Subject: Low-cost robot vacuum cleaner, 200,000 a year

We supply floor-care products to a large household-goods manufacturer, who sells them through discount chains and reopens our price every year. They want a small round robot vacuum cleaner for tile, laminate and wood floors in flats. It should sweep, vacuum and wipe in one pass. It need not map the room, but it must free itself from walls and chair legs, pushing with no more than 1.5 N. On the shelf it stands beside dearer robots, so they want the same raised round turret on top.

It has to go under furniture with 75 mm of room and between chair legs 300 mm apart, brushes included. Please keep it under 700 g. It should clean a strip at least 200 mm wide, up to the skirting board, at 0.15 m/s or more, with 300 Pa of suction. The dust container needs 140 ml of usable room and must carry 50 g of dust.

We need 1.2 hours of running on a charge and recharging within 6 hours. The customer already buys the lead: 5 V, with a 3.5 x 1.35 mm barrel plug. If a sock or fringe jams it, it must switch itself off within 2 seconds. People will turn it over with a full container to change the cloth, and nothing may fall out. Emptying and cloth changes must need no tools.

Our target is 9 dollars for materials, bought parts and assembly. Since we are asked for a reduction every year, anything bought should be available from several sources.

We are a plastics moulder with a hand-assembly line. Our toolroom can put side slides in small moulds, but not in large ones. The line has screwdrivers and hand presses, and no automatic alignment.

The designer's answer:

The price rules out most of what a robot usually carries. Mapping isn't asked for, so the question is how little it takes to leave a wall.

**Leaving a wall with one motor**

The usual answer is two driven wheels, each with a motor and gearbox, and a sprung bumper with switches. That doubles the drive and splits the skirt. I choose one motor and let the mechanics steer. Two wheels share an axle in a carrier that swivels freely about a vertical shaft, and that shaft drives the axle through bevel gears. The same torque that rolls the wheels tries to turn the carrier, and only tyre grip resists. Two fixed idlers, 134 mm behind the axle, make the body follow.

With 26 mm wheels, 17.5 mm either side of the swivel, and 24:16 bevels, one tyre carries about 1.06 times the whole pull. At roughly 2 N on the axle and a friction of 0.8, that tyre lets go at 0.8 N. So the carrier swings once the body is held back by about 0.8 N, and everything that drags must stay well below this. I estimate 0.4 N of running drag.

That decides two details. The soft lip behind the suction mouth stands 1 mm clear of the floor. The mop plate slides on two pegs and presses only with its own weight, about 0.17 N dry; a cloth fixed to the base would take part of the robot's weight and could hold it still.

The motor is a size 130, 8,000 rpm and 0.9 mN m rated. A 20:1 worm and spur pairs of 24:15 and 39:13 give 96:1, so the output shaft turns at 83 rpm and the axle at 125 rpm: π x 0.026 x 125/60 = 0.17 m/s. At 40 % efficiency the shaft gets 0.9 x 96 x 0.4 = 35 mN m. The swing needs 0.8 N x 19.5 mm = 16 mN m, and the brushes perhaps 9, so there is margin. Stall gives 138 mN m, which puts 138/11.7 = 12 N on the output gear's teeth.

Standing upright on the 28.8 mm wheel well, this motor and its shaft would reach 63 mm. Under a level cover with a 14 mm turret on it, that breaks the 75 mm limit, so it lies flat.

Each mesh on the way to the wheels runs acetal on nylon, because unlike plastics wear better together. The gearbox case is ABS, but the lid is acetal because it holds the bearings that the belts pull on, 4.5 and 9.4 mm long. The shafts with pressed gears are headed from steel wire and knurled, with shoulders that stop the gears, so a hand press sets the position without a gauge.

**Brushes**

Two brushes turning in opposite ways throw dirt inward. Separate motors would add two pairs of wires and two switches. Instead the second gearbox shaft drives a pair of meshing gears, each with a 10 mm pulley, and rubber belts run 75 mm to 20 mm pulleys on the brushes. That gives 125 rpm, and a belt slips if hair stops a brush. The brushes stand 72 mm off centre and reach 51 mm, so they sweep 246 mm and overlap the 55 mm mouth by 6.5 mm on each side.

**Dust, fan and cell under a low lid**

Placing the dust box in front of the fan would leave a chamber of about 4,800 mm² by 26 mm, or 125 ml before anything is fitted in it. That is too small. I therefore step the box: deep in front, shallow over the fan. The front holds about 84 ml and the upper part 108 ml. Less the riser, the filter and the clean space below it, 160 ml remain for dirt.

Air enters the mouth, rises past a silicone flap and drops the dirt in the deep part. It then passes 40 cm² of felt into the fan below. The 54 mm impeller at 11,000 rpm has a tip speed of 31 m/s; I estimate 300 Pa at 2.1 l/s. The riser's section is 250 to 310 mm², so the air moves at 7 to 8 m/s. Some filtered air cools the fan motor.

The exhaust leaves through a grille in the floor. Louvres in the skirt would need slides in the largest mould, which the toolroom can't do.

The motors draw 1.0 and 0.5 A, or 5.6 W at 3.7 V. For 1.2 hours that is 6.7 Wh, and one protected 18650 cell holds 2.4 x 3.7 = 8.9 Wh. It lies across the rear. Cell, motors, plugs and screws are common sizes with several makers, which helps in the yearly price talks.

**Housing and handling**

At 200,000 a year every rigid plastic piece earns a steel mould. Base, shell and cover are ABS, 1.4 to 1.8 mm thick with draft. At 2.5 mm these skins would add about 130 g and break the mass limit. Only small moulds, such as the belt gear's and brush pulley's, have slides. Snap catches on the larger pieces are formed by blades that reach through openings.

The turret earns its place as the knob of the lift-off cover. Three magnet pairs hold the cover, about 1.8 N each. Turned over, the cover, box and 50 g of dust weigh about 1.9 N and the fan's foam seal pushes with 1 N, against 5.4 N. Magnets need no latch for the user to find.

**Wiring and assembly**

One board sits under the button. Three pairs of 22 AWG wire run to the cell and the motors, and none crosses a moving joint. The controller starts the motors one after the other and cuts both when either jams. The button is the user's only switch.

The idlers snap into the bare base first. The gearbox is built on the bench with the carrier hung under it, then screwed over the wheel well. Axle and cap follow from below, then scraper, brush spindles, belts, mop plate, cell, fan and board. The shell goes on with six screws from below. Brushes, cloth and dust box come off by hand; a new cell means undoing the shell.

**Check against the brief**

- Height: met, 64 mm over the turret.
- Chair legs: met, 269 mm at the widest, across one brush.
- Mass: about 610 g estimated; to be weighed.
- Strip: met in width, 246 mm swept and 200 mm wiped. Up to the skirting board it is met for sweeping only: the brush ends 1 mm short of a wall that the body touches, but the cloth 24 mm, so the floor's edge stays unwiped. That is open: the cloth and its plate must reach nearer the rim, or the buyer must say whether sweeping is enough there. A cloth only as wide as its pegs need, 160 mm, would leave 40 mm of the strip unwiped. The wider one drags a little more, which is to be tested with the cloth damp.
- Speed: met at the rated 3.7 V, 0.17 m/s; to be tested on a nearly empty cell.
- Suction of 300 Pa: to be tested.
- Dust: 160 ml on the dirty side, about 20 ml of it over the felt; how much is usable before suction drops, and carrying 50 g, are to be tested.
- Freeing itself, and push under 1.5 N: about 0.8 N by calculation; to be tested on several floors.
- Running: 2.4 Ah / 1.5 A = 1.6 hours from a new cell; to be tested.
- Charging: 2.4/0.67 = 3.6 hours plus the final taper; to be tested against 6.
- Plug: met, 3.5 x 1.35 mm at 5 V.
- Jam cut-off: set to under 1 second when a motor stalls, to be tested; missed when only a brush jams, since its belt slips and the motor runs on, or only the drive axle, since the carrier then turns instead. The controller must also sense a stopped brush or a carrier that keeps turning, and cut both motors within 2 seconds. Where its sensors sit, how their wires reach the board and how many turns of the carrier count as a jam have to be worked out; that freeing itself doesn't set this off is to be tested.
- Turning over with a full box: force in hand for cover and box; to be tested with a jolt, and for dust that slips past the flap.
- Emptying and cloth change without tools: met.
- Turret: met.
- Mould slides: met, none in a large mould.
- Hand assembly: nothing needs automatic alignment, but screwdrivers and hand presses are not enough; the line must add soldering, glue, heat staking and heat bonding, and the brush hubs need a tufting machine.
- Several sources for bought parts: met for motors, cell and screws, and for the board's controller. A single type would tie us to its maker, so the board has pads for two makers' controllers, each with its own program; the jam cut-off is to be tested with both. For the switch, charging socket, belts, tufts and charging chip, second makers have yet to be named.
- 9 dollars: not costed; mouldings, bought parts and assembly time must be priced before release. One drive motor, no bumper, belts and catalogue parts serve it; the new sensors add to the bill.

There is no drop sensor, so open stairs must be blocked off, and a falling robot could hurt someone below. I don't accept that: infrared drop sensors round the base's edge must stop both motors before a wheel goes over. The carrier can pull the body any way, so how many sensors it takes, where they see the floor past the bristles and how their wires reach the board have to be worked out. Whether it halts in time from full speed, and doesn't halt on dark floors, is to be tested; its drive motor runs one way only, so it waits at the edge to be fetched.

I accept three limits. A door strip can hold it back by more than 0.8 N, and it will turn away. Its path is chance, so coverage is not assured. The lip's gap leaves some fine dust to the cloth.

Two weak spots must still be mended. The mouth's passage is 5.8 mm deep in the middle but only 3.5 mm at its ends, so larger crumbs may stay outside or lodge there; the ends must be deepened as far as the air speed allows. The gears in the carrier are unsealed and will collect hair, so the axle's openings need guards, which aren't drawn yet.

The sensors for drops and for jammed brushes or axle aren't in the model that follows yet, nor are the mouth's deeper ends and the axle's guards, and I hold back its release until all of them are.

design.py (build123d, millimetres) builds the pieces and their assembly, and ends with product, the parts list, where each made piece names the folder of its shop programs. Its other words: bodies: what moves as one, the first standing still; joins: how the copies of a body hold; joints: a tree, each at 0 in the pose drawn; after: joints that move first; holds_by: the pair that keeps a setting, or hand, or load; loose: taken away before the rest moves; lifted: off the floor for this move; stops: copies that meet at the end of a range; couples: gears, screws, belts and cables; rolls: how it runs on the floor; cables: drawn only; order: each copy with the way it comes from, and how far; show: about six seconds of the product at work; along: threaded on before the wire is fixed; in_place: wound, tied or threaded where it sits; limbs: a latch, tab or flap that bends as part of its piece; yearly: how many are made in a year; spec: the ratings, loads, sizes and flows of such a product; drives: what moves each axis; tools: tool points with their payload. Part 1 of 3:

FILE: design.py
"""Round bump-and-go floor sweeper with a dummy turret. The front is +x, the button is on the right (-y).

A worm gearbox drives two wheels in a carrier that swivels freely, and two side brushes by belts. A second motor
turns the fan. Air runs from the mouth through flap, dust box, filter, fan and duct to a grille in the floor; a share
of it is led round the fan's motor. The mop floats under the base.
Housings are drawn about their own upright axis, with their heights counted from the floor.
"""

from math import acos, asin, atan2, cos, degrees, hypot, pi, radians, sin, sqrt, tan

from build123d import *


# Mouldings and fits
DRAFT, RIB_DRAFT = 1, 0.8
WALL, THIN_WALL, RIB = 1.8, 1.4, 1.2
PLAY, TIGHT, LEAD_IN = 0.2, 0.08, 0.3  # running fit, press fit, chamfer at the mouth of a fit
KNURL_FIT, TYRE_STRETCH = 0.02, 0.015  # a hub under the plain size of its knurled shaft; the share by which a tyre is smaller than its rim
SCREW_D, SCREW_L, PILOT, CLEAR, BOSS_D = 2.6, 8, 2.05, 2.9, 5.4  # tapping screw 2.6 x 8
SMALL_D, SMALL_L, SMALL_PILOT, SMALL_CLEAR, SMALL_BOSS_D = 2.2, 6.5, 1.75, 2.5, 4.8  # tapping screw 2.2 x 6.5

# Shell
BODY_R, SKIRT_Z, SHOULDER_R, SHOULDER_Z, SHOULDER_ROUND = 124, 16, 123.4, 48, 1.5
SEAM_R, SEAM_Z, SEAM_GAP, SEAM_ROUND = 113, 48.6, 0.3, 1
DECK_Z = 47
CEILING_Z = DECK_Z - THIN_WALL
POST_R, POST_ANGLES, POST_Z, POST_D, POST_BORE = 107, (37, 90, 138, -138, -90, -37), 36, 8.6, 5.6
COLLAR_Z, SPRUE_AT, SPRUE_HOLE_D = 19, (-9, 0), 6.5  # lower edge of the dust well; the sprue is drilled out of its shelf
# Three pairs of N35 magnets keep the cover and a full dust box in when the robot is turned over; by its knob the cover comes off before the robot rises
MAGNET_D, MAGNET_H, MAGNET_GAP, MAGNET_R, MAGNET_ANGLES, MAGNET_Z, MAGNET_BOSS_D = 4, 2, 0.7, 100, (70, 180, -70), 44.6, 6.6

# Cover, turret and button
COVER_EDGE_Z, COVER_CROWN_Z, COVER_WALL = 48.7, 49.7, 1.6
TURRET_AT, TURRET_D, TURRET_TOP_D, TURRET_Z, TURRET_TOP_Z = (-60, 0), 58, 55.6, 49.4, 61.2
RING_D, RING_W, RING_Z = 68.5, 1.6, 50
NOTCH_W, NOTCH_H = 15, 2.4
CAP_D, CAP_Z, HEIGHT, NECK_D = 50.5, 62.3, 64, 44
PEG_D, PEG_CORE_D, PEG_R, STAKE_D, STAKE_H = 3.6, 1.6, 10, 5.6, 0.9  # heat-staked pegs of the cap
DRUM_D, DRUM_Z, HOOK_R, HOOK_W, BARB, BARB_H = 44, 53.2, 18.2, 6, 0.6, 2.4  # turret catches
CATCH_Z = DRUM_Z - THIN_WALL - PLAY
BUTTON_AT, BUTTON_D, BUTTON_HOLE_D, BUTTON_Z, BUTTON_FLANGE_D, BUTTON_TRAVEL = (0, -88), 16.5, 17.2, 49.4, 19.5, 2
SOCKET_AT, SOCKET_HOLE_D, SOCKET_LEAD_D = (20.5, -87.5), 5.5, 7.7
LAMP_AT, LAMP_HOLE_D = (0, -71), 1.2

# Base
BASE_R, BASE_Z, BASE_TOP_Z, BASE_ROUND, BASE_RIBS = 121.5, 8, 22, 9, 20
FLOOR_Z = BASE_Z + WALL
SWIVEL_AT, WELL_R, WELL_Z, MOUNT_R, MOUNT_ANGLES = (82, 0), 28.5, 28.8, 32.3, (135, 225, 315)
VENT_X, VENT_L, VENT_W, VENT_PITCH, VENTS = -107.5, 7, 4, 7, 4
LABEL_AT, LABEL_L, LABEL_W = (-76, -20), 22, 40  # sunk field for the rating label

# Mop: its plate slides on two pegs and presses with its own weight, 0.17 N dry and 0.3 N damp, whatever the cloth's thickness
MOP_X, MOP_L, MOP_W, MOP_ROUND, MOP_T, MOP_RISE, MOP_DROP = -9, 28, 200, 8, 2, 2.5, 2
PATCH_L, PATCH_W, PATCH_ROUND, PATCH_T = MOP_L - 2, MOP_W / 2 - 2, 7, 1
MOP_PLATE_Z, GUIDE_Y, GUIDE_D, GUIDE_Z, WASHER_D, WASHER_T = MOP_T + PATCH_T, 72, 5.9, 17, 8, 0.6

# Wheels
WHEEL_D, WHEEL_W, RIM_D, BEAD, TREADS, HUB_L = 26, 9, 20, 0.4, 28, 10
AXLE_Z, AXLE_D, JOURNAL_D, COLLAR_D, COLLAR_L = WHEEL_D / 2, 3, 4, 5.4, 1.2
IDLER_X, IDLER_Y, IDLER_PIN_D, IDLER_PIN_L, POCKET_L, POCKET_W, HOOD_R, CHEEK_Y = -52, 72, 2.8, 22, 29, 11, 16, 9
FINGER_L, FINGER_T, FINGER_BARB = 12.5, 1.8, 0.7  # the sprung fingers under the ends of an idler's pin

# Swivel carrier
CARRIER_R, CARRIER_HALF, CARRIER_ROOF_Z, CARRIER_SCREW_X, HUMP_R = 17.5, 12.3, 22.3, 13.7, 7.4
KINGPIN_D, KINGPIN_Z, THRUST_D = 7, 21.6, 10.4
BEVEL_MODULE, BEVEL_TEETH, PINION_TEETH, BEVEL_FACE, BEVEL_HUB_D = 0.75, 24, 16, 3.2, 8.4
BEVEL_BACK, PINION_BACK = KINGPIN_Z - AXLE_Z - PLAY, 9.9  # from the apex
DRIVE_WHEEL_Y = CARRIER_HALF + PLAY + HUB_L / 2

# Gearbox, about the swivel axis: worm 20:1, then 24:15 and 39:13; with the bevels 64:1. Teeth and bearings are greased for life
MODULE, PRESSURE_ANGLE, BACKLASH, SHIFT = 0.6, 20, 0.12, 0.3
WORM_D, WORM_L, WORM_Z = 5.4, 10, 33.8
WORM_WHEEL_TEETH, FIRST_TEETH, SECOND_TEETH, SECOND_PINION_TEETH, OUTPUT_TEETH, BELT_GEAR_TEETH = 20, 15, 24, 13, 39, 22
SHAFT_D, BELT_SHAFT_D, OUTPUT_D, OUTPUT_END_D, BEARING_PLAY = 2, 3, 3.5, 2.5, 0.1
PIN_HEAD_D, PIN_HEAD_H, SHORT_SHAFT_Z, SHORT_SHAFT_L = 4.5, 1, 28.5, 12
CASE_FLOOR_Z, HUB_Z, LOW_Z, MID_Z, HIGH_Z, CASE_Z, LID_Z = 30.1, 30.7, 32.1, 35.5, 37.8, 38.6, 39.9
BEARING_D, BEARING_Z, BEARING_TOP_Z, LEDGE = 5.1, 37.1, 41.6, 1  # the lid's bearings that take the belts' pull; the ledge in a gear that stops on its shaft
ROOM_R, ROOM_FRONT, ROOM_ROUND, DOWEL_AT = 13.6, 23.2, 7, (-7.5, 18)
SECOND_Y = MODULE * BELT_GEAR_TEETH / 2
SECOND_X = sqrt((MODULE * (SECOND_PINION_TEETH + OUTPUT_TEETH) / 2) ** 2 - SECOND_Y**2)
FIRST_Y = SECOND_Y + MODULE * (FIRST_TEETH + SECOND_TEETH) / 2
WORM_X = SECOND_X - (MODULE * WORM_WHEEL_TEETH + WORM_D) / 2
MOTOR_D, MOTOR_FLATS, MOTOR_L, MOTOR_SHAFT_L, MOTOR_END_D, MOTOR_Y = 20, 15, 25, 9.5, 9.5, 26.2  # size 130
WORM_BORE_L = FIRST_Y + WORM_L / 2 - MOTOR_Y + MOTOR_SHAFT_L  # blind: the motor's shaft bottoms in it
TAG_PITCH, TAG_RISE, TAG_L = 13, 3, 4.5
LID_SCREWS = [(WORM_X - 13.3, 38), (WORM_X + 13.3, 38), (4, -17)]
CLIP_X, HUMP_Z = -27.5, 42.3
RATIO = WORM_WHEEL_TEETH * SECOND_TEETH / FIRST_TEETH * OUTPUT_TEETH / SECOND_PINION_TEETH  # motor to output shaft

# Side brushes and their belts
BRUSH_X, BRUSH_Y, BRUSH_R, BRUSH_TURN, TUFTS = 60, 72, 51, -57, 6
TUFT_D, TUFT_Z, TUFT_DROOP, TUFT_LIFT, TUFT_DEPTH = 2.6, 5.9, 14, 6.3, 6  # the floor bends each tuft up by TUFT_LIFT degrees
BRUSH_HUB_D, BRUSH_HUB_Z, BRUSH_HUB_H, RECESS_D, RECESS_Z, TOWER_D, TOWER_Z = 26, 2.6, 7.2, 38, 15, 9.4, 37
FLANGE_D, FLANGE_Z, CLAW_W, CLAW_T, CLAW_RISE = 17, 11, 3, 1.4, 0.3  # three claws of the hub click over the flange of its spindle
SPINDLE_D, SPINDLE_Z, SPINDLE_TOP_Z, BRUSH_HEX, PULLEY_HEX = 6, 5.6, 41.6, 6, 4.6
BELT, BELT_Z, SMALL_PULLEY_D, PULLEY_D, PULLEY_W, BELT_GEAR_Z = 1.2, 43.3, 10, 20, 3, 40.1
BELT_SEAT_Z, BELT_TOP_Z = BELT_Z - PULLEY_W / 2, BELT_Z + PULLEY_W / 2

# Fan, about its own axis
FAN_AT, IMPELLER_D, VANES, INLET_D, GUARD_SPOKES = (-40, 0), 54, 9, 36, 8
FAN_PLATE_Z, FAN_FLOOR_Z, IMPELLER_Z, FAN_ROOF_Z, FAN_TOP_Z = 23, 24.4, 25.2, 32.3, 33.7
SCROLL_START_R, SCROLL_END_R, DUCT_Y, DUCT_END, SPOUT_L = 29.2, 38, 12, -62, 26
FAN_LUGS = [(21, 36), (19, -33), (-23, -27.5), (-35, 42.6)]
FAN_MOTOR_D, FAN_MOTOR_L, FAN_SHAFT_L, FAN_SCREW_X, FAN_SCREW_L = 24.4, 18.3, 5.6, 8, 4  # size 330
FAN_SEAT_Z, FAN_SCREW_Z, SUMP_Z, SUMP_L = 25, 26.6, 6.1, 40  # the motor's face is up in the impeller's dome, its end down in a sump of the base
SLEEVE_R, BLEED_Y, BLEED_L, BLEED_W, SLEEVE_GAP = 15.2, 32.5, 6, 12, 21  # 0.4 l/s of filtered air wash the can at 5 m/s; it runs about 20 K over the room
SEAL_D, SEAL_W, SEAL_T, GRILLE_SLOTS = 45, 3, 3, 6
SPOUT_W = SCROLL_END_R - DUCT_Y
SPOUT_AT = (DUCT_END + SPOUT_L / 2, DUCT_Y + SPOUT_W / 2)
GRILLE_AT = (FAN_AT[0] + SPOUT_AT[0], FAN_AT[1] + SPOUT_AT[1])

# Dust box, about 200 ml, with its mouth and the scraper behind it. The fan draws 2.1 l/s at 300 Pa, 7 to 8 m/s in the riser
BOX_REAR, BOX_STEP, BOX_FRONT, BOX_W, BOX_ROUND, BOX_WALL, BOX_GAP, BOX_DRAFT = -68, -0.5, 48.5, 124, 12, 1.3, 0.8, 3
BOX_Z, BOX_STEP_Z, BOX_TOP_Z = 18.3, 35.7, 45.7
GRIP_X, GRIP_L, GRIP_DEPTH, GRIP_ROUND, TAB_L, TAB_OUT = 0, 24, 20, 6, 11, 3.2  # two finger bays abreast of its centre of mass
LATCH_W, LATCH_T, LATCH_BARB, LUG_T, LUG_Z, LATCH_Z = 8, 0.95, 0.6, 0.9, 37.7, 36.1
MOUTH_X, MOUTH_L, MOUTH_END_L, MOUTH_W, MOUTH_Z, MOUTH_FRONT_Z, RISER_Z = 31.5, 9, 6.5, 55, 2.6, 7.5, 36
FLAP_T, FLAP_LAP, FLAP_NECK, FLAP_EYE, FLAP_EYE_HOLE_D, FLAP_PEG_D, FLAP_OPEN = 0.5, 0.5, 3, 9, 3.2, 3, 50
FLAP_X, FLAP_HALF = MOUTH_X + MOUTH_L, MOUTH_W / 2 + FLAP_LAP
FLAP_PEG_Y = FLAP_HALF + FLAP_NECK + FLAP_EYE / 2
FILTER_X, FILTER_L, FILTER_W, FILTER_ROUND, KERB_Z, FILTER_T = -40, 48, 110, 5, 39.7, 1
FILTER_RIM, FILTER_BAR, LEG_W, LEG_T, LEG_BARB = 2.8, 3, 4, 0.9, 0.4
LEG_Y = INLET_D / 2 - 0.25
LIP_X, LIP_T, LIP_W, LIP_Z, LIP_FLANGE = 28, 1.2, 62, 1, 5  # the lip runs clear of the floor, since its drag would swing the carrier
BAR_X, BAR_L, BAR_W, BAR_Z = 22.4, 12.6, 66, 14.8
BAR_EDGE_Z = FLOOR_Z + RIB - 0.25  # squeezes the scraper's flange
BAR_SCREWS = [(BAR_X - 1, y) for y in (-24, 0, 24)]

# Cell and board
CELL_AT, CELL_Z, CELL_D, CELL_L, STRAP_Y, STRAP_PITCH, STRAP_W = (-84, -26), 19.6, 18.4, 68, -40, 28, 12  # 18650 with protection
STRAP_L = STRAP_PITCH + 7
STRAP_SCREWS = [(CELL_AT[0] + side * STRAP_PITCH / 2, STRAP_Y) for side in (-1, 1)]
BOARD_AT, BOARD_L, BOARD_W, BOARD_T, BOARD_ROUND, BOARD_Z, BOARD_INSET = (2, -82), 64, 34, 1.6, 1, 30.4, 4.5
BOARD_TOP_Z = BOARD_Z + BOARD_T
BOARD_SCREWS = [(side * (BOARD_L / 2 - BOARD_INSET), side * (BOARD_W / 2 - BOARD_INSET)) for side in (-1, 1)]
BOARD_PEGS = [(x, -y) for x, y in BOARD_SCREWS]
BOARD_PEG_D, BOARD_REST = 2.4, (8, -13)
# Side-entry headers at the board's ends, placed by their pins: JST XH for the motors, JST VH for the cell
XH = {"pitch": 2.5, "back": 2.3, "reach": 9.2, "width": 7.4, "height": 6.1}
VH = {"pitch": 3.96, "back": 1.5, "reach": 14.5, "width": 7.9, "height": 8.5}
CELL_PLUG_AT, FAN_PLUG_AT, DRIVE_PLUG_AT, PLUG_IN, PLUG_OUT = (-15.5, -86.6), (-20.8, -77.4), (24.8, -77.4), 5.5, 2.5
FAN_AMPS, FAN_STALL_AMPS, DRIVE_AMPS, DRIVE_STALL_AMPS, CELL_VOLTS = 1.0, 2.9, 0.5, 1.6, 3.7
SWITCH, SWITCH_COLLAR_H, SWITCH_H, STEM_L, STEM_W, SOCKET_H = 8.5, 10.8, 13.5, 3, 2.5, 14.5
WIRE_D = 1.4  # 22 AWG

UP = (Align.CENTER, Align.CENTER, Align.MIN)
CUT, KEEP = Mode.SUBTRACT, Mode.INTERSECT


# Features that the mouldings share


def lean(height, angle=DRAFT):
    return height * tan(radians(angle))


def polar(radius, angle):
    return radius * cos(radians(angle)), radius * sin(radians(angle))


def both_sides(x, y):
    return [(x, y), (x, -y)]


def peg(d, z0, z1, angle=RIB_DRAFT, mode=Mode.ADD):
    """A round boss or core at each current location: d across at z0, narrowing by its draft toward z1."""
    radii = [d / 2, d / 2 - lean(abs(z1 - z0), angle)][:: 1 if z1 > z0 else -1]
    with Locations((0, 0, min(z0, z1))):
        if angle:
            Cone(*radii, abs(z1 - z0), align=UP, mode=mode)
        else:
            Cylinder(d / 2, abs(z1 - z0), align=UP, mode=mode)


def bore(d, z0, z1, angle=0):
    """A hole from z0 to z1, with a lead-in at z0."""
    peg(d, z0, z1, angle, CUT)
    peg(d + 2 * LEAD_IN, z0, z0 + (LEAD_IN if z1 > z0 else -LEAD_IN), 45, CUT)


def screw_boss(z0, z1, d=BOSS_D, pilot=PILOT):
    """A boss from its root z0 to its face z1, cored for a tapping screw."""
    peg(d, z1, z0, -DRAFT)
    bore(pilot + 0.1, z1, z0, RIB_DRAFT)


def tapered(outline, z0, z1, angle=DRAFT):
    """The outline at z0, extruded to z1 and narrowing by its draft."""
    with BuildPart() as prism:
        extrude(Plane.XY.offset(z0) * outline, amount=abs(z1 - z0), dir=(0, 0, z1 - z0))
        if angle:
            draft([f for f in prism.faces() if abs(f.normal_at().Z) < 0.5], Plane((0, 0, z0), z_dir=(0, 0, z1 - z0)), angle)
    return prism.part


def oblong(length, width, radius=0, at=(0, 0)):
    with BuildSketch() as outline, Locations(at):
        RectangleRounded(length, width, radius) if radius else Rectangle(length, width)
    return outline.sketch


def hexagon(across_flats):
    with BuildSketch() as outline:
        RegularPolygon(across_flats / 2, 6, major_radius=False)
    return outline.sketch


def section(*corners):
    """An upright section through corners (r, z), or (r, z, radius) where the corner is rounded."""
    with BuildSketch(Plane.XZ) as outline:
        with BuildLine():
            Polyline([corner[:2] for corner in corners], close=True)
        make_face()
        for r, z, radius in (corner for corner in corners if len(corner) == 3):
            fillet(outline.vertices().sort_by_distance((r, z, 0))[0], radius)
    return outline.sketch


def arched(start, middle, end, width):
    """A curved blade of even width."""
    with BuildSketch() as outline:
        with BuildLine():
            spine = ThreePointArc(start, middle, end)
        SlotArc(spine, width)
    return outline.sketch


def u_slot(d, depth):
    """A drafted slot along y that ends in a half round of diameter d at the origin and opens downward."""
    with BuildSketch(Plane.XZ) as outline:
        with BuildLine():
            left, right = polar(d / 2, 180 - DRAFT), polar(d / 2, DRAFT)
            ThreePointArc(left, (0, d / 2), right)
            Polyline(right, (right[0] + lean(depth), -depth), (left[0] - lean(depth), -depth), left)
        make_face()
    return outline.sketch


# Shell, cover, turret and button


def well_outline(grow=0):
    return oblong(BOX_FRONT - BOX_REAR + 2 * grow, BOX_W + 2 * grow, BOX_ROUND + grow, ((BOX_FRONT + BOX_REAR) / 2, 0))


def behind_step(grow=0):
    return oblong(2 * BOX_W, 2 * BOX_W, at=(BOX_STEP - grow - BOX_W, 0))


def tub(outline, grow, top, step, bottom):
    """The stepped form of the dust box or its well, grown sideways: deep in front, shallow over the fan."""
    with BuildPart() as form:
        add(tapered(outline(grow + lean(top - BOX_TOP_Z, BOX_DRAFT)), top, bottom, BOX_DRAFT))
        add(tapered(behind_step(grow), step, 0, -BOX_DRAFT), mode=CUT)
    return form.part


def shell_blank():
    """The shell as moulded, before its sprue is drilled out."""
    with BuildPart() as shell:
        revolve(section((0, DECK_Z), (SEAM_R, DECK_Z), (SEAM_R + 0.1, SEAM_Z, SEAM_ROUND), (SHOULDER_R, SHOULDER_Z, SHOULDER_ROUND),
                        (BODY_R, SKIRT_Z), (BODY_R - WALL, SKIRT_Z), (SHOULDER_R - WALL, SHOULDER_Z - WALL, 0.8),
                        (SEAM_R + 2, SEAM_Z - WALL), (SEAM_R + 0.6, CEILING_Z), (0, CEILING_Z)), Axis.Z)
        # Dust well, open to the base's tray and to the fan
        add(tub(well_outline, BOX_GAP + THIN_WALL, CEILING_Z, BOX_STEP_Z - THIN_WALL, COLLAR_Z))
        add(tub(well_outline, BOX_GAP, DECK_Z, BOX_STEP_Z, COLLAR_Z - 1), mode=CUT)
        with Locations(FAN_AT):
            peg(SEAL_D + 2, BOX_STEP_Z, FAN_TOP_Z, DRAFT, CUT)
        # Screw bosses and magnet pockets
        with Locations([polar(POST_R, a) for a in POST_ANGLES]):
            screw_boss(CEILING_Z, POST_Z)
        with Locations([polar(MAGNET_R, a) for a in MAGNET_ANGLES]):
            peg(MAGNET_BOSS_D + 3.4, CEILING_Z, MAGNET_Z - THIN_WALL, DRAFT)
            peg(MAGNET_D + 2 * THIN_WALL, MAGNET_Z - THIN_WALL, MAGNET_Z - MAGNET_H - RIB, DRAFT)
            peg(MAGNET_BOSS_D + 0.8, DECK_Z, MAGNET_Z, DRAFT, CUT)
            bore(MAGNET_D + 0.1, MAGNET_Z, MAGNET_Z - MAGNET_H)
        for at, d in ((BUTTON_AT, BUTTON_HOLE_D + 0.6), (SOCKET_AT, 7.6), (LAMP_AT, 4.2)):
            with Locations(at):
                peg(d, CEILING_Z, DECK_Z, DRAFT, CUT)
    return shell.part


def make_shell():
    with BuildPart() as shell:
        add(shell_blank())
        with Locations(SPRUE_AT):
            peg(SPRUE_HOLE_D, BOX_STEP_Z, FAN_TOP_Z, 0, CUT)
    return shell.part


def cover_top(radius):
    return COVER_CROWN_Z - (COVER_CROWN_Z - COVER_EDGE_Z) * (radius / SEAM_R) ** 2


def make_cover():
    edge_r = SEAM_R - SEAM_GAP
    with BuildPart() as cover:
        with BuildSketch(Plane.XZ) as dome:
            with BuildLine():
                Bezier((0, COVER_CROWN_Z), (edge_r / 2, COVER_CROWN_Z), (edge_r - 0.1, COVER_EDGE_Z))
                Polyline((edge_r - 0.1, COVER_EDGE_Z), (edge_r, DECK_Z), (edge_r - 3, DECK_Z))
                Bezier((0, COVER_CROWN_Z - COVER_WALL), (edge_r / 2, COVER_CROWN_Z - COVER_WALL), (edge_r - 3, DECK_Z))
                Line((0, COVER_CROWN_Z - COVER_WALL), (0, COVER_CROWN_Z))
            make_face()
            fillet(dome.vertices().sort_by_distance((edge_r, COVER_EDGE_Z, 0))[0], SEAM_ROUND)
        revolve(axis=Axis.Z)
        # The turret's seat inside a low bead
        ring_r, under = RING_D / 2, TURRET_Z - 0.9
        bead = revolve(section((0, under), (ring_r + 0.3, under), (ring_r - 0.2, RING_Z, 0.5), (0, RING_Z)), Axis.Z, mode=Mode.PRIVATE)
        with Locations(TURRET_AT):
            add(bead)
            peg(RING_D - 2 * RING_W + 0.8, RING_Z, TURRET_Z, 35, CUT)
            # Drum with three slots for the turret's hooks
            peg(DRUM_D, TURRET_Z, DRUM_Z, 2)
            peg(DRUM_D - 2 * THIN_WALL, DECK_Z, DRUM_Z - THIN_WALL, 2, CUT)
            with PolarLocations(HOOK_R - 1.4, 3):
                add(tapered(oblong(3, HOOK_W + 0.4), DRUM_Z - THIN_WALL, DRUM_Z, -DRAFT), mode=CUT)
        # Ribs that hold the dust box down on its seal, and bosses for the magnets
        with Locations(both_sides((BOX_FRONT + BOX_REAR) / 2, BOX_W / 2 - GRIP_DEPTH - 4)):
            add(tapered(oblong(BOX_FRONT - BOX_REAR - 4, 1), DECK_Z, COVER_EDGE_Z, -DRAFT))
        with Locations([polar(MAGNET_R, a) for a in MAGNET_ANGLES]):
            peg(MAGNET_BOSS_D, MAGNET_Z + MAGNET_GAP, DECK_Z + 1, -DRAFT)
            bore(MAGNET_D + 0.1, MAGNET_Z + MAGNET_GAP, MAGNET_Z + MAGNET_GAP + MAGNET_H)
        for at, d, lead_d, depth in ((BUTTON_AT, BUTTON_HOLE_D, BUTTON_HOLE_D + 0.6, 0.3), (SOCKET_AT, SOCKET_HOLE_D, SOCKET_LEAD_D, 0.8)):
            top, slope = cover_top(hypot(*at)), (lead_d - d) / 2 / depth
            with Locations(at):
                peg(d, DECK_Z, RING_Z, 0, CUT)
                peg(lead_d + slope, top + 0.5, top - depth - 0.1, degrees(atan2(slope, 1)), CUT)
        with Locations(LAMP_AT):
            peg(LAMP_HOLE_D, DECK_Z, RING_Z, 0, CUT)
    return cover.part


def hook_window():
    """The opening over a hook of the turret, through which the mould forms its barb."""
    return tapered(oblong(THIN_WALL, HOOK_W + 0.4, at=(HOOK_R + THIN_WALL / 2, 0)), CATCH_Z, TURRET_TOP_Z, -RIB_DRAFT)


def make_turret():
    roof_z, catch_z = TURRET_TOP_Z - COVER_WALL, CATCH_Z
    with BuildPart() as turret:
        revolve(section((0, TURRET_TOP_Z), (TURRET_TOP_D / 2, TURRET_TOP_Z, 1), (TURRET_D / 2, TURRET_Z), (TURRET_D / 2 - COVER_WALL, TURRET_Z),
                        (TURRET_TOP_D / 2 - THIN_WALL, roof_z, 0.5), (0, roof_z)), Axis.Z)
        notch = section((-NOTCH_W / 2 - 0.1, TURRET_Z - 1), (-NOTCH_W / 2, TURRET_Z + NOTCH_H, 1), (NOTCH_W / 2, TURRET_Z + NOTCH_H, 1), (NOTCH_W / 2 + 0.1, TURRET_Z - 1))
        extrude(notch, amount=TURRET_D, dir=(0, -1, 0), mode=CUT)
        # Three snap hooks, and three holes for the cap's pegs
        with BuildPart(mode=Mode.PRIVATE) as hook:
            extrude(section((HOOK_R - 1.5, roof_z), (HOOK_R - 1.1, catch_z - BARB_H), (HOOK_R - 0.1, catch_z - BARB_H), (HOOK_R + BARB, catch_z - 0.5),
                            (HOOK_R + BARB, catch_z), (HOOK_R + BARB, roof_z)), amount=HOOK_W, both=True)
            add(tapered(oblong(TURRET_D, HOOK_W + 0.2), roof_z, TURRET_Z - 1, RIB_DRAFT), mode=KEEP)
        with PolarLocations(0, 3):
            add(hook.part)
            add(hook_window(), mode=CUT)
        with PolarLocations(PEG_R, 3, 60):
            bore(PEG_D + PLAY, TURRET_TOP_Z, roof_z)
    return turret.part


def turret_cap(head_d, head_h):
    """The cap, whose three hollow pegs end in heads of this size under the turret's roof."""
    roof_z = TURRET_TOP_Z - COVER_WALL
    with BuildPart() as cap:
        revolve(section((0, HEIGHT), (CAP_D / 2 - 0.1, HEIGHT, 0.9), (CAP_D / 2, CAP_Z), (NECK_D / 2, CAP_Z), (NECK_D / 2 - 0.1, TURRET_TOP_Z),
                        (NECK_D / 2 - 1, TURRET_TOP_Z), (NECK_D / 2 - 1.1, CAP_Z), (0, CAP_Z)), Axis.Z)
        with PolarLocations(PEG_R, 3, 60):
            peg(PEG_D, roof_z, CAP_Z, -RIB_DRAFT)
            peg(head_d, roof_z, roof_z - head_h)
            peg(PEG_CORE_D, roof_z - head_h, CAP_Z, RIB_DRAFT, CUT)
    return cap.part


def turret_cap_blank():
    """As moulded: the pegs stand out by what their heads will take."""
    return turret_cap(PEG_D, STAKE_H * (STAKE_D**2 - PEG_CORE_D**2) / (PEG_D**2 - PEG_CORE_D**2))


def make_turret_cap():
    return turret_cap(STAKE_D, STAKE_H)


def make_button():
    flange_z, seat_z, roof_z = CEILING_Z - RIB, BOARD_TOP_Z + SWITCH_COLLAR_H, BUTTON_Z - THIN_WALL
    with BuildPart() as button:
        revolve(section((0, BUTTON_Z), (BUTTON_D / 2 - 0.1, BUTTON_Z, 0.7), (BUTTON_D / 2, CEILING_Z), (BUTTON_FLANGE_D / 2, CEILING_Z), (BUTTON_FLANGE_D / 2, flange_z),
                        (BUTTON_D / 2 - RIB, flange_z), (BUTTON_D / 2 - RIB - 0.1, roof_z), (0, roof_z)), Axis.Z)
        # Socket for the switch's 3 x 2.5 stem
        peg(BOSS_D + 0.4, seat_z, roof_z, -DRAFT)
        add(tapered(oblong(STEM_L - TIGHT, STEM_W - TIGHT), seat_z, seat_z + 3, 0), mode=CUT)
        peg(STEM_W - 0.4, seat_z, roof_z, RIB_DRAFT, CUT)
        # Sunk ring and bar under the finger
        with BuildSketch(Plane.XY.offset(BUTTON_Z)):
            Circle(3.7)
            Circle(2.9, mode=CUT)
            with Locations((0, 3)):
                Rectangle(3.4, 4, mode=CUT)
            with Locations((0, 2)):
                Rectangle(0.8, 4.4)
        extrude(amount=-0.2, mode=CUT)
    return button.part


# Base


def mouth_outline(grow=0):
    """The suction mouth: straight behind, bowed in front."""
    back, half = MOUTH_X - grow, MOUTH_W / 2 + grow
    with BuildSketch() as outline:
        with BuildLine():
            ends = [(MOUTH_X + MOUTH_END_L + 0.8 * grow, side * half) for side in (-1, 1)]
            ThreePointArc(ends[0], (MOUTH_X + MOUTH_L + grow, 0), ends[1])
            Polyline(ends[1], (back, half), (back, -half), ends[0])
        make_face()
        fillet(outline.vertices(), 2.5 + grow)
    return outline.sketch


def hood(grow, bottom):
    """The arched pocket of an idler."""
    with BuildPart() as form:
        add(tapered(oblong(POCKET_L + 2 * grow, POCKET_W + 0.2 + 2 * grow, 2 + grow), bottom, 2 * HOOD_R))
        with Locations((0, 0, AXLE_Z - 1.5)):
            Cylinder(HOOD_R + grow, POCKET_L, rotation=(90, 0, 0), mode=KEEP)
    return form.part


def pin_slot():
    """The slot in which an idler's pin bears upward."""
    with BuildPart() as slot:
        extrude(Pos(0, 0, AXLE_Z) * u_slot(IDLER_PIN_D + BEARING_PLAY, AXLE_Z - BASE_Z), amount=CHEEK_Y + 0.6, both=True)
    return slot.part


def pin_finger():
    """A finger along y that the end of an idler's pin, coming from below along +x, pushes aside; then its ledge snaps under the pin."""
    end, ledge_z, top_z = IDLER_PIN_L / 2, AXLE_Z - IDLER_PIN_D / 2 - 0.05, AXLE_Z + IDLER_PIN_D / 2
    face, nose_z = end - FINGER_BARB, BASE_Z + WALL / 2
    with BuildPart() as finger:
        extrude(section((end + 0.1, BASE_Z), (face, nose_z), (face + 0.05, ledge_z), (end + 0.1, ledge_z), (end + 0.15, top_z),
                        (face + FINGER_T, top_z), (face + FINGER_T + 0.1, nose_z), (face + FINGER_T + 0.1, BASE_Z)), amount=2 * FINGER_L, both=True)
        add(tapered(oblong(2 * IDLER_PIN_L, FINGER_L + 5, at=(0, FINGER_L / 2)), BASE_Z, top_z), mode=KEEP)
    return finger.part


def tray_outline(grow=0):
    """The inside of the dust well at its lower edge."""
    with BuildSketch() as outline:
        add(well_outline(BOX_GAP + grow - lean(BOX_TOP_Z - COLLAR_Z, BOX_DRAFT)))
        add(behind_step(BOX_GAP + grow - lean(BOX_STEP_Z - COLLAR_Z, BOX_DRAFT)), mode=CUT)
    return outline.sketch


def sump_outline(grow=0):
    """Room for the fan motor's end and its tags."""
    width = FAN_MOTOR_D + 2
    with BuildSketch() as outline, Locations((FAN_AT[0], FAN_AT[1] + (width - SUMP_L) / 2)):
        SlotOverall(SUMP_L + 2 * grow, width + 2 * grow, rotation=90)
    return outline.sketch


def make_base():
    top_r = BASE_R + lean(BASE_TOP_Z - BASE_Z, RIB_DRAFT)
    with BuildPart() as base:
        revolve(section((0, BASE_Z), (BASE_R, BASE_Z, BASE_ROUND), (top_r, BASE_TOP_Z), (top_r - WALL, BASE_TOP_Z),
                        (BASE_R - WALL, FLOOR_Z, BASE_ROUND - WALL), (0, FLOOR_Z)), Axis.Z)
        with BuildPart(mode=Mode.PRIVATE) as gusset:
            extrude(section((BASE_R - 11, BASE_Z + 1), (BASE_R - 6, BASE_Z + 1.5), (BASE_R - 2, BASE_Z + 5), (BASE_R - 1, BASE_TOP_Z - 1), (BASE_R - 3, BASE_TOP_Z - 1)), amount=RIB, both=True)
            add(tapered(oblong(4 * BASE_R, RIB + 0.1), BASE_Z, BASE_TOP_Z, RIB_DRAFT), mode=KEEP)
        with Locations([Rot(0, 0, 360 / BASE_RIBS * (k + 0.5)) for k in range(2, BASE_RIBS - 2) if k not in (7, 12)]):
            add(gusset.part)
        # Hollow posts for the shell's screws
        with Locations([polar(POST_R, a) for a in POST_ANGLES]):
            peg(POST_D, POST_Z + 1, FLOOR_Z, -RIB_DRAFT)
            peg(POST_BORE, POST_Z - WALL, BASE_Z, -RIB_DRAFT, CUT)
            bore(BOSS_D + 0.4, POST_Z + 1, POST_Z)
            peg(CLEAR, POST_Z - WALL, POST_Z, 0, CUT)
        # Drive well with the gearbox's bosses, notched for the motor
        with Locations(SWIVEL_AT):
            peg(2 * (WELL_R + WALL), WELL_Z, BASE_Z + 1, -RIB_DRAFT)
            peg(2 * WELL_R, WELL_Z, BASE_Z, -RIB_DRAFT, CUT)
            with Locations([polar(MOUNT_R, a) for a in MOUNT_ANGLES]):
                screw_boss(FLOOR_Z, WELL_Z)
            add(tapered(motor_bay(THIN_WALL + 0.5), WELL_Z, WORM_Z - MOTOR_FLATS / 2 - WALL), mode=CUT)
        # Brush recesses and towers
        with Locations(both_sides(BRUSH_X, BRUSH_Y)):
            peg(RECESS_D + 2 * COVER_WALL, RECESS_Z + COVER_WALL, BASE_Z + 1, -DRAFT)
            peg(RECESS_D, RECESS_Z, BASE_Z, -DRAFT, CUT)
            peg(TOWER_D, TOWER_Z, RECESS_Z + COVER_WALL, -RIB_DRAFT)
            peg(SPINDLE_D + PLAY, TOWER_Z, RECESS_Z, -RIB_DRAFT, CUT)
        # Idler pockets: wheel and pin go in from below; the pin bears up in the cheeks, and a finger snaps under each of its ends
        finger, window_w = pin_finger(), IDLER_PIN_L / 2 - CHEEK_Y + FINGER_T + 0.4
        with Locations(both_sides(IDLER_X, IDLER_Y)):
            add(hood(COVER_WALL, FLOOR_Z))
            add(tapered(oblong(7, 2 * CHEEK_Y), AXLE_Z + 3.2, FLOOR_Z, -DRAFT))
            add(hood(0, BASE_Z), mode=CUT)
            add(pin_slot(), mode=CUT)
            with PolarLocations(0, 2, 90):
                add(tapered(oblong(window_w, FINGER_L + 4, at=(CHEEK_Y + 0.3 + window_w / 2, FINGER_L / 2 - 2)), FLOOR_Z, BASE_Z), mode=CUT)
                add(finger)
        # Tray whose wall meets the dust well, so that spilt dirt stays out of the works
        add(tapered(tray_outline(RIB), FLOOR_Z, COLLAR_Z - PLAY, RIB_DRAFT))
        add(tapered(tray_outline(0.1), COLLAR_Z - PLAY, FLOOR_Z, RIB_DRAFT), mode=CUT)
        # Sump for the fan's motor, guides for the mop, and the label's field
        add(tapered(sump_outline(WALL), BASE_Z, SUMP_Z - WALL, 3))
        add(tapered(sump_outline(0.1), FLOOR_Z, SUMP_Z, 3), mode=CUT)
        with Locations(both_sides(MOP_X, GUIDE_Y)):
            peg(GUIDE_D + 2 * RIB + 0.2, GUIDE_Z, FLOOR_Z, -RIB_DRAFT)
            bore(GUIDE_D + 2 * lean(GUIDE_Z - BASE_Z, RIB_DRAFT), BASE_Z, GUIDE_Z, RIB_DRAFT)
        add(tapered(oblong(LABEL_L, LABEL_W, 2, LABEL_AT), BASE_Z, BASE_Z + 0.2), mode=CUT)
        # Vents at the rear, and openings for mouth, scraper and grille
        with Locations((VENT_X, 0)), GridLocations(0, VENT_PITCH, 1, VENTS):
            add(tapered(oblong(VENT_L, VENT_W, 0.8), FLOOR_Z, BASE_Z), mode=CUT)
        add(tapered(mouth_outline(0.8), FLOOR_Z, BASE_Z), mode=CUT)
        add(tapered(oblong(LIP_T + 0.3, LIP_W + 0.5, at=(LIP_X, 0)), FLOOR_Z, BASE_Z), mode=CUT)
        add(tapered(oblong(SPOUT_L - 1, SPOUT_W - 1, 1.2, GRILLE_AT), FLOOR_Z, BASE_Z), mode=CUT)
        with Locations(BAR_SCREWS):
            peg(SMALL_BOSS_D, BAR_Z, FLOOR_Z, -DRAFT)
            bore(SMALL_PILOT, BAR_Z, BASE_Z + 1)
        # Posts for fan and board
        with Locations(FAN_AT), Locations(FAN_LUGS):
            screw_boss(FLOOR_Z, FAN_PLATE_Z)
        with Locations(BOARD_AT):
            with Locations(BOARD_SCREWS):
                screw_boss(FLOOR_Z, BOARD_Z)
            with Locations(*BOARD_PEGS, BOARD_REST), PolarLocations(0, 2, 0, 180):
                add(tapered(oblong(BOSS_D, 1), BOARD_Z, FLOOR_Z, -RIB_DRAFT))
            with Locations(BOARD_PEGS):
                peg(BOARD_PEG_D, BOARD_Z, FLOOR_Z, -DRAFT)
                peg(BOARD_PEG_D, BOARD_Z, BOARD_TOP_Z + 1, 3)
        # Saddles, end stops and strap bosses for the cell
        with BuildPart(mode=Mode.PRIVATE) as saddle:
            add(tapered(oblong(CELL_D + 1, THIN_WALL), FLOOR_Z, CELL_Z - 4, RIB_DRAFT))
            with Locations((0, 0, CELL_Z)):
                Cylinder(CELL_D / 2, 4, rotation=(90, 0, 0), mode=CUT)
        with Locations(CELL_AT):
            with Locations(both_sides(0, CELL_L / 2 - 10)):
                add(saddle.part)
            with Locations(both_sides(0, CELL_L / 2 + 1.4)):
                add(tapered(oblong(10, WALL), FLOOR_Z, CELL_Z - 4, RIB_DRAFT))
        with Locations(STRAP_SCREWS):
            screw_boss(FLOOR_Z, CELL_Z)
    return base.part


# Gearbox


def motor_bay(grow=0):
    return oblong(MOTOR_D + 2 * grow, MOTOR_L + 2 * grow, at=(WORM_X, MOTOR_Y + MOTOR_L / 2))


def gear_room(grow=0):
    with BuildSketch() as outline:
        add(oblong(ROOM_R + ROOM_FRONT + 2 * grow, ROOM_R + MOTOR_Y + 2 * grow, ROOM_ROUND + grow, ((ROOM_FRONT - ROOM_R) / 2, (MOTOR_Y - ROOM_R) / 2)))
        add(motor_bay(grow))
    return outline.sketch


def make_gearbox_case():
    bed_z, outer = WORM_Z - MOTOR_FLATS / 2, THIN_WALL + PLAY
    with BuildPart() as case:
        # Flange that roofs the well, with its pilot ring and three lugs
        peg(2 * (WELL_R + WALL), WELL_Z, CASE_FLOOR_Z, DRAFT)
        peg(2 * WELL_R - PLAY, WELL_Z, WELL_Z - 1.5, 5)
        peg(2 * (WELL_R - THIN_WALL), WELL_Z - 1.5, WELL_Z, 5, CUT)
        with Locations([polar(MOUNT_R, a) for a in MOUNT_ANGLES]):
            peg(7.5, WELL_Z, CASE_FLOOR_Z, DRAFT)
            peg(CLEAR, WELL_Z, CASE_FLOOR_Z, 0, CUT)
        add(tapered(gear_room(outer), WELL_Z, CASE_Z, RIB_DRAFT))
        add(tapered(motor_bay(outer), WELL_Z, bed_z - RIB, RIB_DRAFT))
        with Locations(LID_SCREWS):
            peg(SMALL_BOSS_D, CASE_Z, WELL_Z, -DRAFT)
            bore(SMALL_PILOT + 0.1, CASE_Z, CASE_FLOOR_Z, RIB_DRAFT)
        add(tapered(gear_room(PLAY), CASE_Z, CASE_FLOOR_Z, RIB_DRAFT), mode=CUT)
        add(tapered(motor_bay(PLAY), CASE_Z, bed_z, RIB_DRAFT), mode=CUT)
        # Notch for the motor's end bell and tags
        end_wall = Pos(WORM_X, MOTOR_Y + MOTOR_L - 1, WORM_Z)
        extrude(end_wall * Rot(0, 180, 0) * u_slot(MOTOR_END_D + PLAY, 6), amount=4, dir=(0, 1, 0), mode=CUT)
        add(tapered(oblong(TAG_PITCH + 4, 4, at=(WORM_X, MOTOR_Y + MOTOR_L + 1)), CASE_Z, WORM_Z + 1.5), mode=CUT)
        # Kingpin of the carrier, shaft bearings, the lid's dowel socket and a fork that grips the motor's leads
        peg(KINGPIN_D, WELL_Z, KINGPIN_Z, RIB_DRAFT)
        chamfer(case.edges().group_by(Axis.Z)[0], LEAD_IN)
        peg(KINGPIN_D - 0.5, CASE_FLOOR_Z, HUB_Z - 0.1, DRAFT)
        bore(OUTPUT_D + PLAY, HUB_Z - 0.1, KINGPIN_Z)
        with Locations((SECOND_X, SECOND_Y), (SECOND_X, FIRST_Y)):
            peg(SMALL_BOSS_D, CASE_FLOOR_Z, HUB_Z - 0.1, DRAFT)
            peg(SMALL_BOSS_D, WELL_Z, SHORT_SHAFT_Z - 1, DRAFT)
        for y, d in ((SECOND_Y, SHAFT_D + BEARING_PLAY), (FIRST_Y, SHAFT_D - KNURL_FIT)):
            with Locations((SECOND_X, y)):
                bore(d, HUB_Z - 0.1, SHORT_SHAFT_Z)
        with Locations(DOWEL_AT):
            screw_boss(CASE_FLOOR_Z, CASE_Z, SMALL_BOSS_D, SHAFT_D + PLAY / 2)
        with Locations([(CLIP_X + side * (WIRE_D + RIB / 2 - 0.05), 0) for side in (-1, 1)]):
            add(tapered(oblong(RIB, 5), CASE_FLOOR_Z, CASE_FLOOR_Z + 5, RIB_DRAFT))
    return case.part


def make_gearbox_lid():
    motor_top = WORM_Z + MOTOR_FLATS / 2
    hump_at = (WORM_X, MOTOR_Y + MOTOR_L / 2)
    with BuildPart() as lid:
        add(tapered(gear_room(THIN_WALL + 0.1), CASE_Z, LID_Z))
        add(tapered(oblong(MOTOR_D + 1.2, MOTOR_L + 2.8, 1.5, hump_at), LID_Z, HUMP_Z, 3))
        add(tapered(oblong(MOTOR_D - 1.4, MOTOR_L + 0.4, at=hump_at), CASE_Z, motor_top, 3), mode=CUT)
        with Locations(LID_SCREWS):
            peg(SMALL_BOSS_D + 0.4, CASE_Z, LID_Z, DRAFT)
            peg(SMALL_CLEAR, CASE_Z, LID_Z, 0, CUT)
        with Locations(DOWEL_AT):
            peg(SHAFT_D + 0.1, CASE_Z, CASE_Z - 2.5, 3)
        # Long bearings that reach up into the belt gears, a socket for the worm wheel's pin, and the output shaft's bearing
        for y, foot_z in ((SECOND_Y, BEARING_Z), (-SECOND_Y, LOW_Z + 0.1)):
            with Locations((SECOND_X, y)):
                peg(BEARING_D, foot_z, CASE_Z, -RIB_DRAFT)
                peg(BEARING_D, BEARING_TOP_Z, LID_Z, -RIB_DRAFT)
                bore(BELT_SHAFT_D + BEARING_PLAY, foot_z, BEARING_TOP_Z)
        with Locations((SECOND_X, FIRST_Y)):
            peg(2 * SHAFT_D, CASE_Z, HIGH_Z + PLAY, DRAFT)
            peg(SMALL_BOSS_D, LID_Z, BEARING_TOP_Z, DRAFT)
            bore(SHAFT_D + BEARING_PLAY, HIGH_Z + PLAY, SHORT_SHAFT_Z + SHORT_SHAFT_L + PLAY)
        bore(OUTPUT_END_D + PLAY, CASE_Z, LID_Z)
    return lid.part


def toothed(teeth, module=MODULE, shift=0, cone=0):
    """Involute teeth, one of them on +x. With a pitch cone angle: a bevel gear's teeth in the plane of its pitch circle."""
    slant, alpha = radians(cone), radians(PRESSURE_ANGLE)
    count = teeth / cos(slant)
    pitch_r = module * count / 2
    base_r, tip_r, root_r = pitch_r * cos(alpha), pitch_r + module * (1 + shift), pitch_r - module * (1.25 - shift)
    start_r = max(base_r, root_r)

    def flank(r, side, step=0):
        roll = acos(min(base_r / r, 1))
        half = (pi / 2 + 2 * shift * tan(alpha) - BACKLASH / module) / count + tan(alpha) - alpha - tan(roll) + roll
        out = r - pitch_r
        radius = (module * teeth / 2 + out * cos(slant)) / (1 - out * sin(slant) * tan(slant) / (module * teeth / 2))
        return polar(radius, 360 * step / teeth + side * degrees(half) / cos(slant))

    with BuildLine() as tooth:
        for side in (-1, 1):
            ThreePointArc([flank(r, side) for r in (start_r, (start_r + tip_r) / 2, tip_r)])
            if root_r < start_r - 0.05:
                Line(flank(root_r, side), flank(start_r, side))
        foot_r = root_r if root_r < start_r - 0.05 else start_r
        Line(flank(tip_r, -1), flank(tip_r, 1))
        Line(flank(foot_r, 1), flank(foot_r, -1, 1))
    with BuildSketch() as outline:
        make_face([edge.rotate(Axis.Z, 360 * k / teeth) for k in range(teeth) for edge in tooth.edges()])
    return outline.sketch


def hollow(outer_d, inner_d, z0, z1):
    """A ring-shaped core from the face z0 down or up to z1, which keeps a wheel's walls even."""
    revolve(section((inner_d / 2, z0), (outer_d / 2, z0), (outer_d / 2 - lean(abs(z1 - z0), 2), z1), (inner_d / 2 + lean(abs(z1 - z0), 2), z1)), Axis.Z, mode=CUT)


def make_worm():
    lead, root_r, out_r = pi * MODULE, WORM_D / 2 - 1.25 * MODULE, WORM_D / 2 + MODULE + 0.2
    half = lambda r: (lead / 2 + BACKLASH / 2) / 2 + lean(r - WORM_D / 2, PRESSURE_ANGLE)
    with BuildPart() as worm:
        Cylinder(WORM_D / 2 + MODULE, WORM_L, align=UP, rotation=(0, 0, 45))
        chamfer(worm.edges().filter_by(GeomType.CIRCLE), 1)
        with BuildLine(mode=Mode.PRIVATE) as turn:
            Helix(lead, lead, WORM_D / 2)
        gap = section((root_r, -half(root_r)), (out_r, -half(out_r)), (out_r, half(out_r)), (root_r, half(root_r)))
        groove = sweep(gap, turn.line, is_frenet=True, mode=Mode.PRIVATE)
        for k in range(-4, 3):
            with Locations((0, 0, WORM_L / 2 + (k + 0.5) * lead)):
                add(groove, mode=CUT)
        bore(SHAFT_D - KNURL_FIT, 0, WORM_BORE_L)
    return worm.part


def make_worm_wheel():
    """Runs on its fixed pin."""
    with BuildPart() as wheel:
        add(tapered(toothed(WORM_WHEEL_TEETH), LOW_Z, MID_Z, 0))
        add(tapered(toothed(FIRST_TEETH), MID_Z, HIGH_Z, 0))
        hollow(8.2, 4.4, LOW_Z, MID_Z - RIB)
        peg(4.2, LOW_Z, HUB_Z, DRAFT)
        bore(SHAFT_D + BEARING_PLAY, HUB_Z, HIGH_Z)
    return wheel.part


def make_second_gear():
    """Dished for the lid's bearing; the shaft's shoulder stops on the ledge in its bore."""
    with BuildPart() as gear:
        add(tapered(toothed(SECOND_TEETH), MID_Z + 0.3, HIGH_Z, 0))
        add(tapered(toothed(SECOND_PINION_TEETH, shift=SHIFT), LOW_Z - 0.3, MID_Z + 0.3, 0))
        peg(BEARING_D + 0.6, HIGH_Z, BEARING_Z - PLAY, DRAFT, CUT)
        peg(SMALL_BOSS_D, LOW_Z, HUB_Z, DRAFT)
        bore(BELT_SHAFT_D - KNURL_FIT, BEARING_Z - PLAY, HUB_Z + LEDGE)
        peg(SHAFT_D + PLAY, HUB_Z, HUB_Z + LEDGE, 0, CUT)
    return gear.part


def make_output_gear():
    """Goes on its shaft from above, until the ledge in its bore meets the shoulder."""
    top, hub_d = MID_Z - 0.3, OUTPUT_D + 3
    with BuildPart() as gear:
        add(tapered(toothed(OUTPUT_TEETH, shift=-SHIFT), LOW_Z, top, 0))
        hollow(18.4, hub_d + 0.4, LOW_Z, top - THIN_WALL)
        peg(hub_d, LOW_Z, HUB_Z, DRAFT)
        peg(hub_d, top, HIGH_Z, DRAFT)
        bore(OUTPUT_D - KNURL_FIT, HUB_Z, HIGH_Z - LEDGE)
        peg(OUTPUT_END_D + PLAY, HIGH_Z - LEDGE, HIGH_Z, 0, CUT)
    return gear.part


def bevel_nose(teeth, mate):
    """How far a bevel gear's small end lies from the apex."""
    pitch_r, pitch_z = BEVEL_MODULE * teeth / 2, BEVEL_MODULE * mate / 2
    return (pitch_z - BEVEL_MODULE * sin(atan2(teeth, mate))) * (1 - BEVEL_FACE / hypot(pitch_r, pitch_z))


def bevel(teeth, mate, back):
    """Straight bevel teeth whose cone has its apex at the origin and opens upward, cut off at the height back."""
    pitch_r, pitch_z = BEVEL_MODULE * teeth / 2, BEVEL_MODULE * mate / 2
    cone = atan2(teeth, mate)
    outline = toothed(teeth, BEVEL_MODULE, cone=degrees(cone))
    with BuildPart() as gear:
        loft([Pos(0, 0, z) * scale(outline, z / pitch_z, about=(0, 0, 0), mode=Mode.PRIVATE) for z in (bevel_nose(teeth, mate), back)], ruled=True)
        peg(2 * (pitch_r + BEVEL_MODULE * cos(cone)), back, 0, RIB_DRAFT, KEEP)
    return gear.part


def make_bevel_gear():
    """Its hub stops on the output shaft's shoulder and thrusts against the kingpin's end. The carrier's boss hangs on it when the wheels leave the floor."""
    with BuildPart() as gear:
        add(bevel(BEVEL_TEETH, PINION_TEETH, BEVEL_BACK))
        hollow(13, BEVEL_HUB_D, BEVEL_BACK, BEVEL_BACK - WALL)
        bore(OUTPUT_END_D - KNURL_FIT, BEVEL_BACK, bevel_nose(BEVEL_TEETH, PINION_TEETH))
    return gear.part


def make_axle_pinion():
    """Passes freely over the wheel's seat, nose first, and stops on the axle's collar. The wheel hubs take its thrust."""
    with BuildPart() as pinion:
        add(bevel(PINION_TEETH, BEVEL_TEETH, PINION_BACK))
        bore(JOURNAL_D - KNURL_FIT, bevel_nose(PINION_TEETH, BEVEL_TEETH), PINION_BACK)
    return pinion.part


def belt_groove(pitch_d):
    """Corners of a pulley's rim, from its lower face to its upper one."""
    seat_r, rim_r, half = (pitch_d - BELT) / 2, (pitch_d + BELT) / 2, BELT / 2 + 0.05
    return [(rim_r, BELT_Z - PULLEY_W / 2), (rim_r, BELT_Z - half - 0.05), (seat_r, BELT_Z - half), (seat_r, BELT_Z + half), (rim_r, BELT_Z + half + 0.05), (rim_r, BELT_Z + PULLEY_W / 2)]

def make_belt_gear():
    """Recessed over the lid's bearing, so that the belt pulls close to it."""
    low, top = BELT_SEAT_Z, BELT_TOP_Z
    with BuildPart() as gear:
        add(tapered(toothed(BELT_GEAR_TEETH), BELT_GEAR_Z, low, 0))
        revolve(section((0, low), *belt_groove(SMALL_PULLEY_D), (0, top)), Axis.Z)
        hollow(6.8, 4.2, top, low + RIB)
        peg(BEARING_D + 0.6, BELT_GEAR_Z, low, DRAFT, CUT)
        bore(SHAFT_D - KNURL_FIT, low, top)
    return gear.part


def pin_corners(start, *steps):
    """The half section of a pin from the height start through steps (diameter, up to), chamfered at both ends."""
    corners = [(d / 2, z) for (d, end), begin in zip(steps, [start] + [end for _, end in steps]) for z in (begin, end)]
    (first_r, _), *middle, (last_r, end) = corners
    return [(0, start), (first_r - LEAD_IN, start), (first_r, start + LEAD_IN), *middle, (last_r, end - LEAD_IN), (last_r - LEAD_IN, end), (0, end)]


# Every pressed hub stops on a shoulder, and each knurl is smaller than the bores that it passes on its way
PINION_NOSE, WHEEL_SEAT_Y = bevel_nose(PINION_TEETH, BEVEL_TEETH), DRIVE_WHEEL_Y - HUB_L / 2
SHORT_SHAFT = pin_corners(0, (SHAFT_D, SHORT_SHAFT_L))
GEAR_SHAFT = pin_corners(WELL_Z, (SHAFT_D, HUB_Z + LEDGE), (BELT_SHAFT_D, BELT_SEAT_Z), (SHAFT_D, BELT_TOP_Z))
IDLE_PIN = pin_corners(LOW_Z - PIN_HEAD_H, (PIN_HEAD_D, LOW_Z), (BELT_SHAFT_D, BELT_SEAT_Z), (SHAFT_D, BELT_TOP_Z))
OUTPUT_SHAFT = pin_corners(AXLE_Z + 4, (OUTPUT_END_D, AXLE_Z + BEVEL_BACK), (OUTPUT_D, HIGH_Z - LEDGE), (OUTPUT_END_D, LID_Z))
IDLER_AXLE = pin_corners(-IDLER_PIN_L / 2, (IDLER_PIN_D, IDLER_PIN_L / 2))
AXLE = pin_corners(-WHEEL_SEAT_Y - HUB_L, (AXLE_D, -WHEEL_SEAT_Y), (JOURNAL_D, PINION_NOSE - COLLAR_L), (COLLAR_D, PINION_NOSE),
                   (JOURNAL_D, WHEEL_SEAT_Y), (AXLE_D, WHEEL_SEAT_Y + HUB_L))


def steel_pin(corners):
    """A plated pin. Its knurls under the hubs are drawn plain."""
    with BuildPart() as pin:
        revolve(section(*corners), Axis.Z)
    return pin.part


def make_short_shaft():
    return steel_pin(SHORT_SHAFT)


def make_gear_shaft():
    return steel_pin(GEAR_SHAFT)


def make_idle_pin():
    return steel_pin(IDLE_PIN)


def make_shaft():
    return steel_pin(OUTPUT_SHAFT)


def make_idler_axle():
    return steel_pin(IDLER_AXLE)


def make_axle():
    return steel_pin(AXLE)


# Carrier and wheels


def carrier_outline(grow=0):
    with BuildSketch() as outline:
        Circle(CARRIER_R + grow)
        Rectangle(4 * CARRIER_R, 2 * (CARRIER_HALF + grow), mode=KEEP)
    return outline.sketch


def carrier_drum(to_z):
    return tapered(carrier_outline(), AXLE_Z, to_z)


def make_carrier():
    with BuildPart() as carrier:
        add(carrier_drum(CARRIER_ROOF_Z + THIN_WALL))
        add(tapered(carrier_outline(-THIN_WALL - 0.1), AXLE_Z, CARRIER_ROOF_Z), mode=CUT)
        peg(THRUST_D, WELL_Z, CARRIER_ROOF_Z + THIN_WALL, -DRAFT)
        peg(THRUST_D - 1, CARRIER_ROOF_Z, KINGPIN_Z, DRAFT)
        peg(KINGPIN_D + PLAY, WELL_Z, KINGPIN_Z, RIB_DRAFT, CUT)
        peg(KINGPIN_D + PLAY + 2 * LEAD_IN, WELL_Z, WELL_Z - 2 * LEAD_IN, 45, CUT)
        with PolarLocations(CARRIER_SCREW_X, 2):
            screw_boss(CARRIER_ROOF_Z, AXLE_Z, SMALL_BOSS_D + 0.4, SMALL_PILOT)
        with Locations((0, 0, AXLE_Z)):
            Cylinder((JOURNAL_D + PLAY) / 2, 4 * CARRIER_HALF, rotation=(90, 0, 0), mode=CUT)
    return carrier.part


def make_carrier_cap():
    inner = CARRIER_HALF - THIN_WALL - 0.1
    with BuildPart() as cap:
        with BuildPart(mode=Mode.PRIVATE) as hump:
            with Locations((0, 0, AXLE_Z)):
                Cylinder(HUMP_R + RIB, 4 * CARRIER_HALF, rotation=(90, 0, 0))
            add(carrier_drum(0), mode=KEEP)
        with BuildPart(mode=Mode.PRIVATE) as room:
            with Locations((0, 0, AXLE_Z)):
                Cylinder(HUMP_R, 4 * CARRIER_HALF, rotation=(90, 0, 0))
            add(tapered(oblong(2 * CARRIER_R, 2 * inner), AXLE_Z, 0), mode=KEEP)
        add(carrier_drum(AXLE_Z - THIN_WALL))
        add(hump.part)
        add(room.part, mode=CUT)
        with Locations((0, 0, AXLE_Z)):
            Cylinder((JOURNAL_D + PLAY) / 2, 4 * CARRIER_HALF, rotation=(90, 0, 0), mode=CUT)
        with PolarLocations(CARRIER_SCREW_X, 2):
            peg(SMALL_CLEAR, AXLE_Z - THIN_WALL, AXLE_Z, 0, CUT)
        # Four keys that centre the cap between the carrier's walls
        with Locations([(x, y) for x in (-10, 10) for y in (1.2 - inner, inner - 1.2)]):
            peg(2.2, AXLE_Z, AXLE_Z + 1.5, 5)
    return cap.part


def make_wheel_hub():
    """Pressed on the drive axle, or running on an idler's thinner pin. A bead round its rim keeps the tyre from walking."""
    half, rim_r, web = WHEEL_W / 2, RIM_D / 2, THIN_WALL / 2
    upper = [(rim_r, 2), (rim_r - 0.05, half - 0.8), (rim_r - 0.4, half), (rim_r - RIB, half), (rim_r - RIB - 0.1, web), (3, web), (2.9, HUB_L / 2), (0, HUB_L / 2)]
    with BuildPart() as hub:
        revolve(section((rim_r + BEAD, 0), *upper, *[(r, -z) for r, z in upper[::-1]]), Axis.Z)
        bore(AXLE_D - KNURL_FIT, HUB_L / 2, 0)
        bore(AXLE_D - KNURL_FIT, -HUB_L / 2, 0)
    return hub.part


def make_tyre():
    """The bore is drawn free; the tread is drawn at its fitted size."""
    half, seat_r, shoulder_r = WHEEL_W / 2, RIM_D / 2 * (1 - TYRE_STRETCH), WHEEL_D / 2 - 1
    with BuildPart() as tyre:
        with BuildSketch(Plane.XZ):
            with BuildLine():
                ThreePointArc((shoulder_r, -half), (WHEEL_D / 2, 0), (shoulder_r, half))
                upper = [(shoulder_r, half), (seat_r + LEAD_IN, half), (seat_r, half - LEAD_IN), (seat_r, 2)]
                Polyline(*upper, (seat_r + BEAD, 0), *[(r, -z) for r, z in upper[::-1]])
            make_face()
        revolve(axis=Axis.Z)
        with Locations((0, 0, half / 2 + 1), (0, 0, -half / 2 - 1)), PolarLocations(WHEEL_D / 2, TREADS):
            Box(2.4, 1, half, mode=CUT)
    return tyre.part
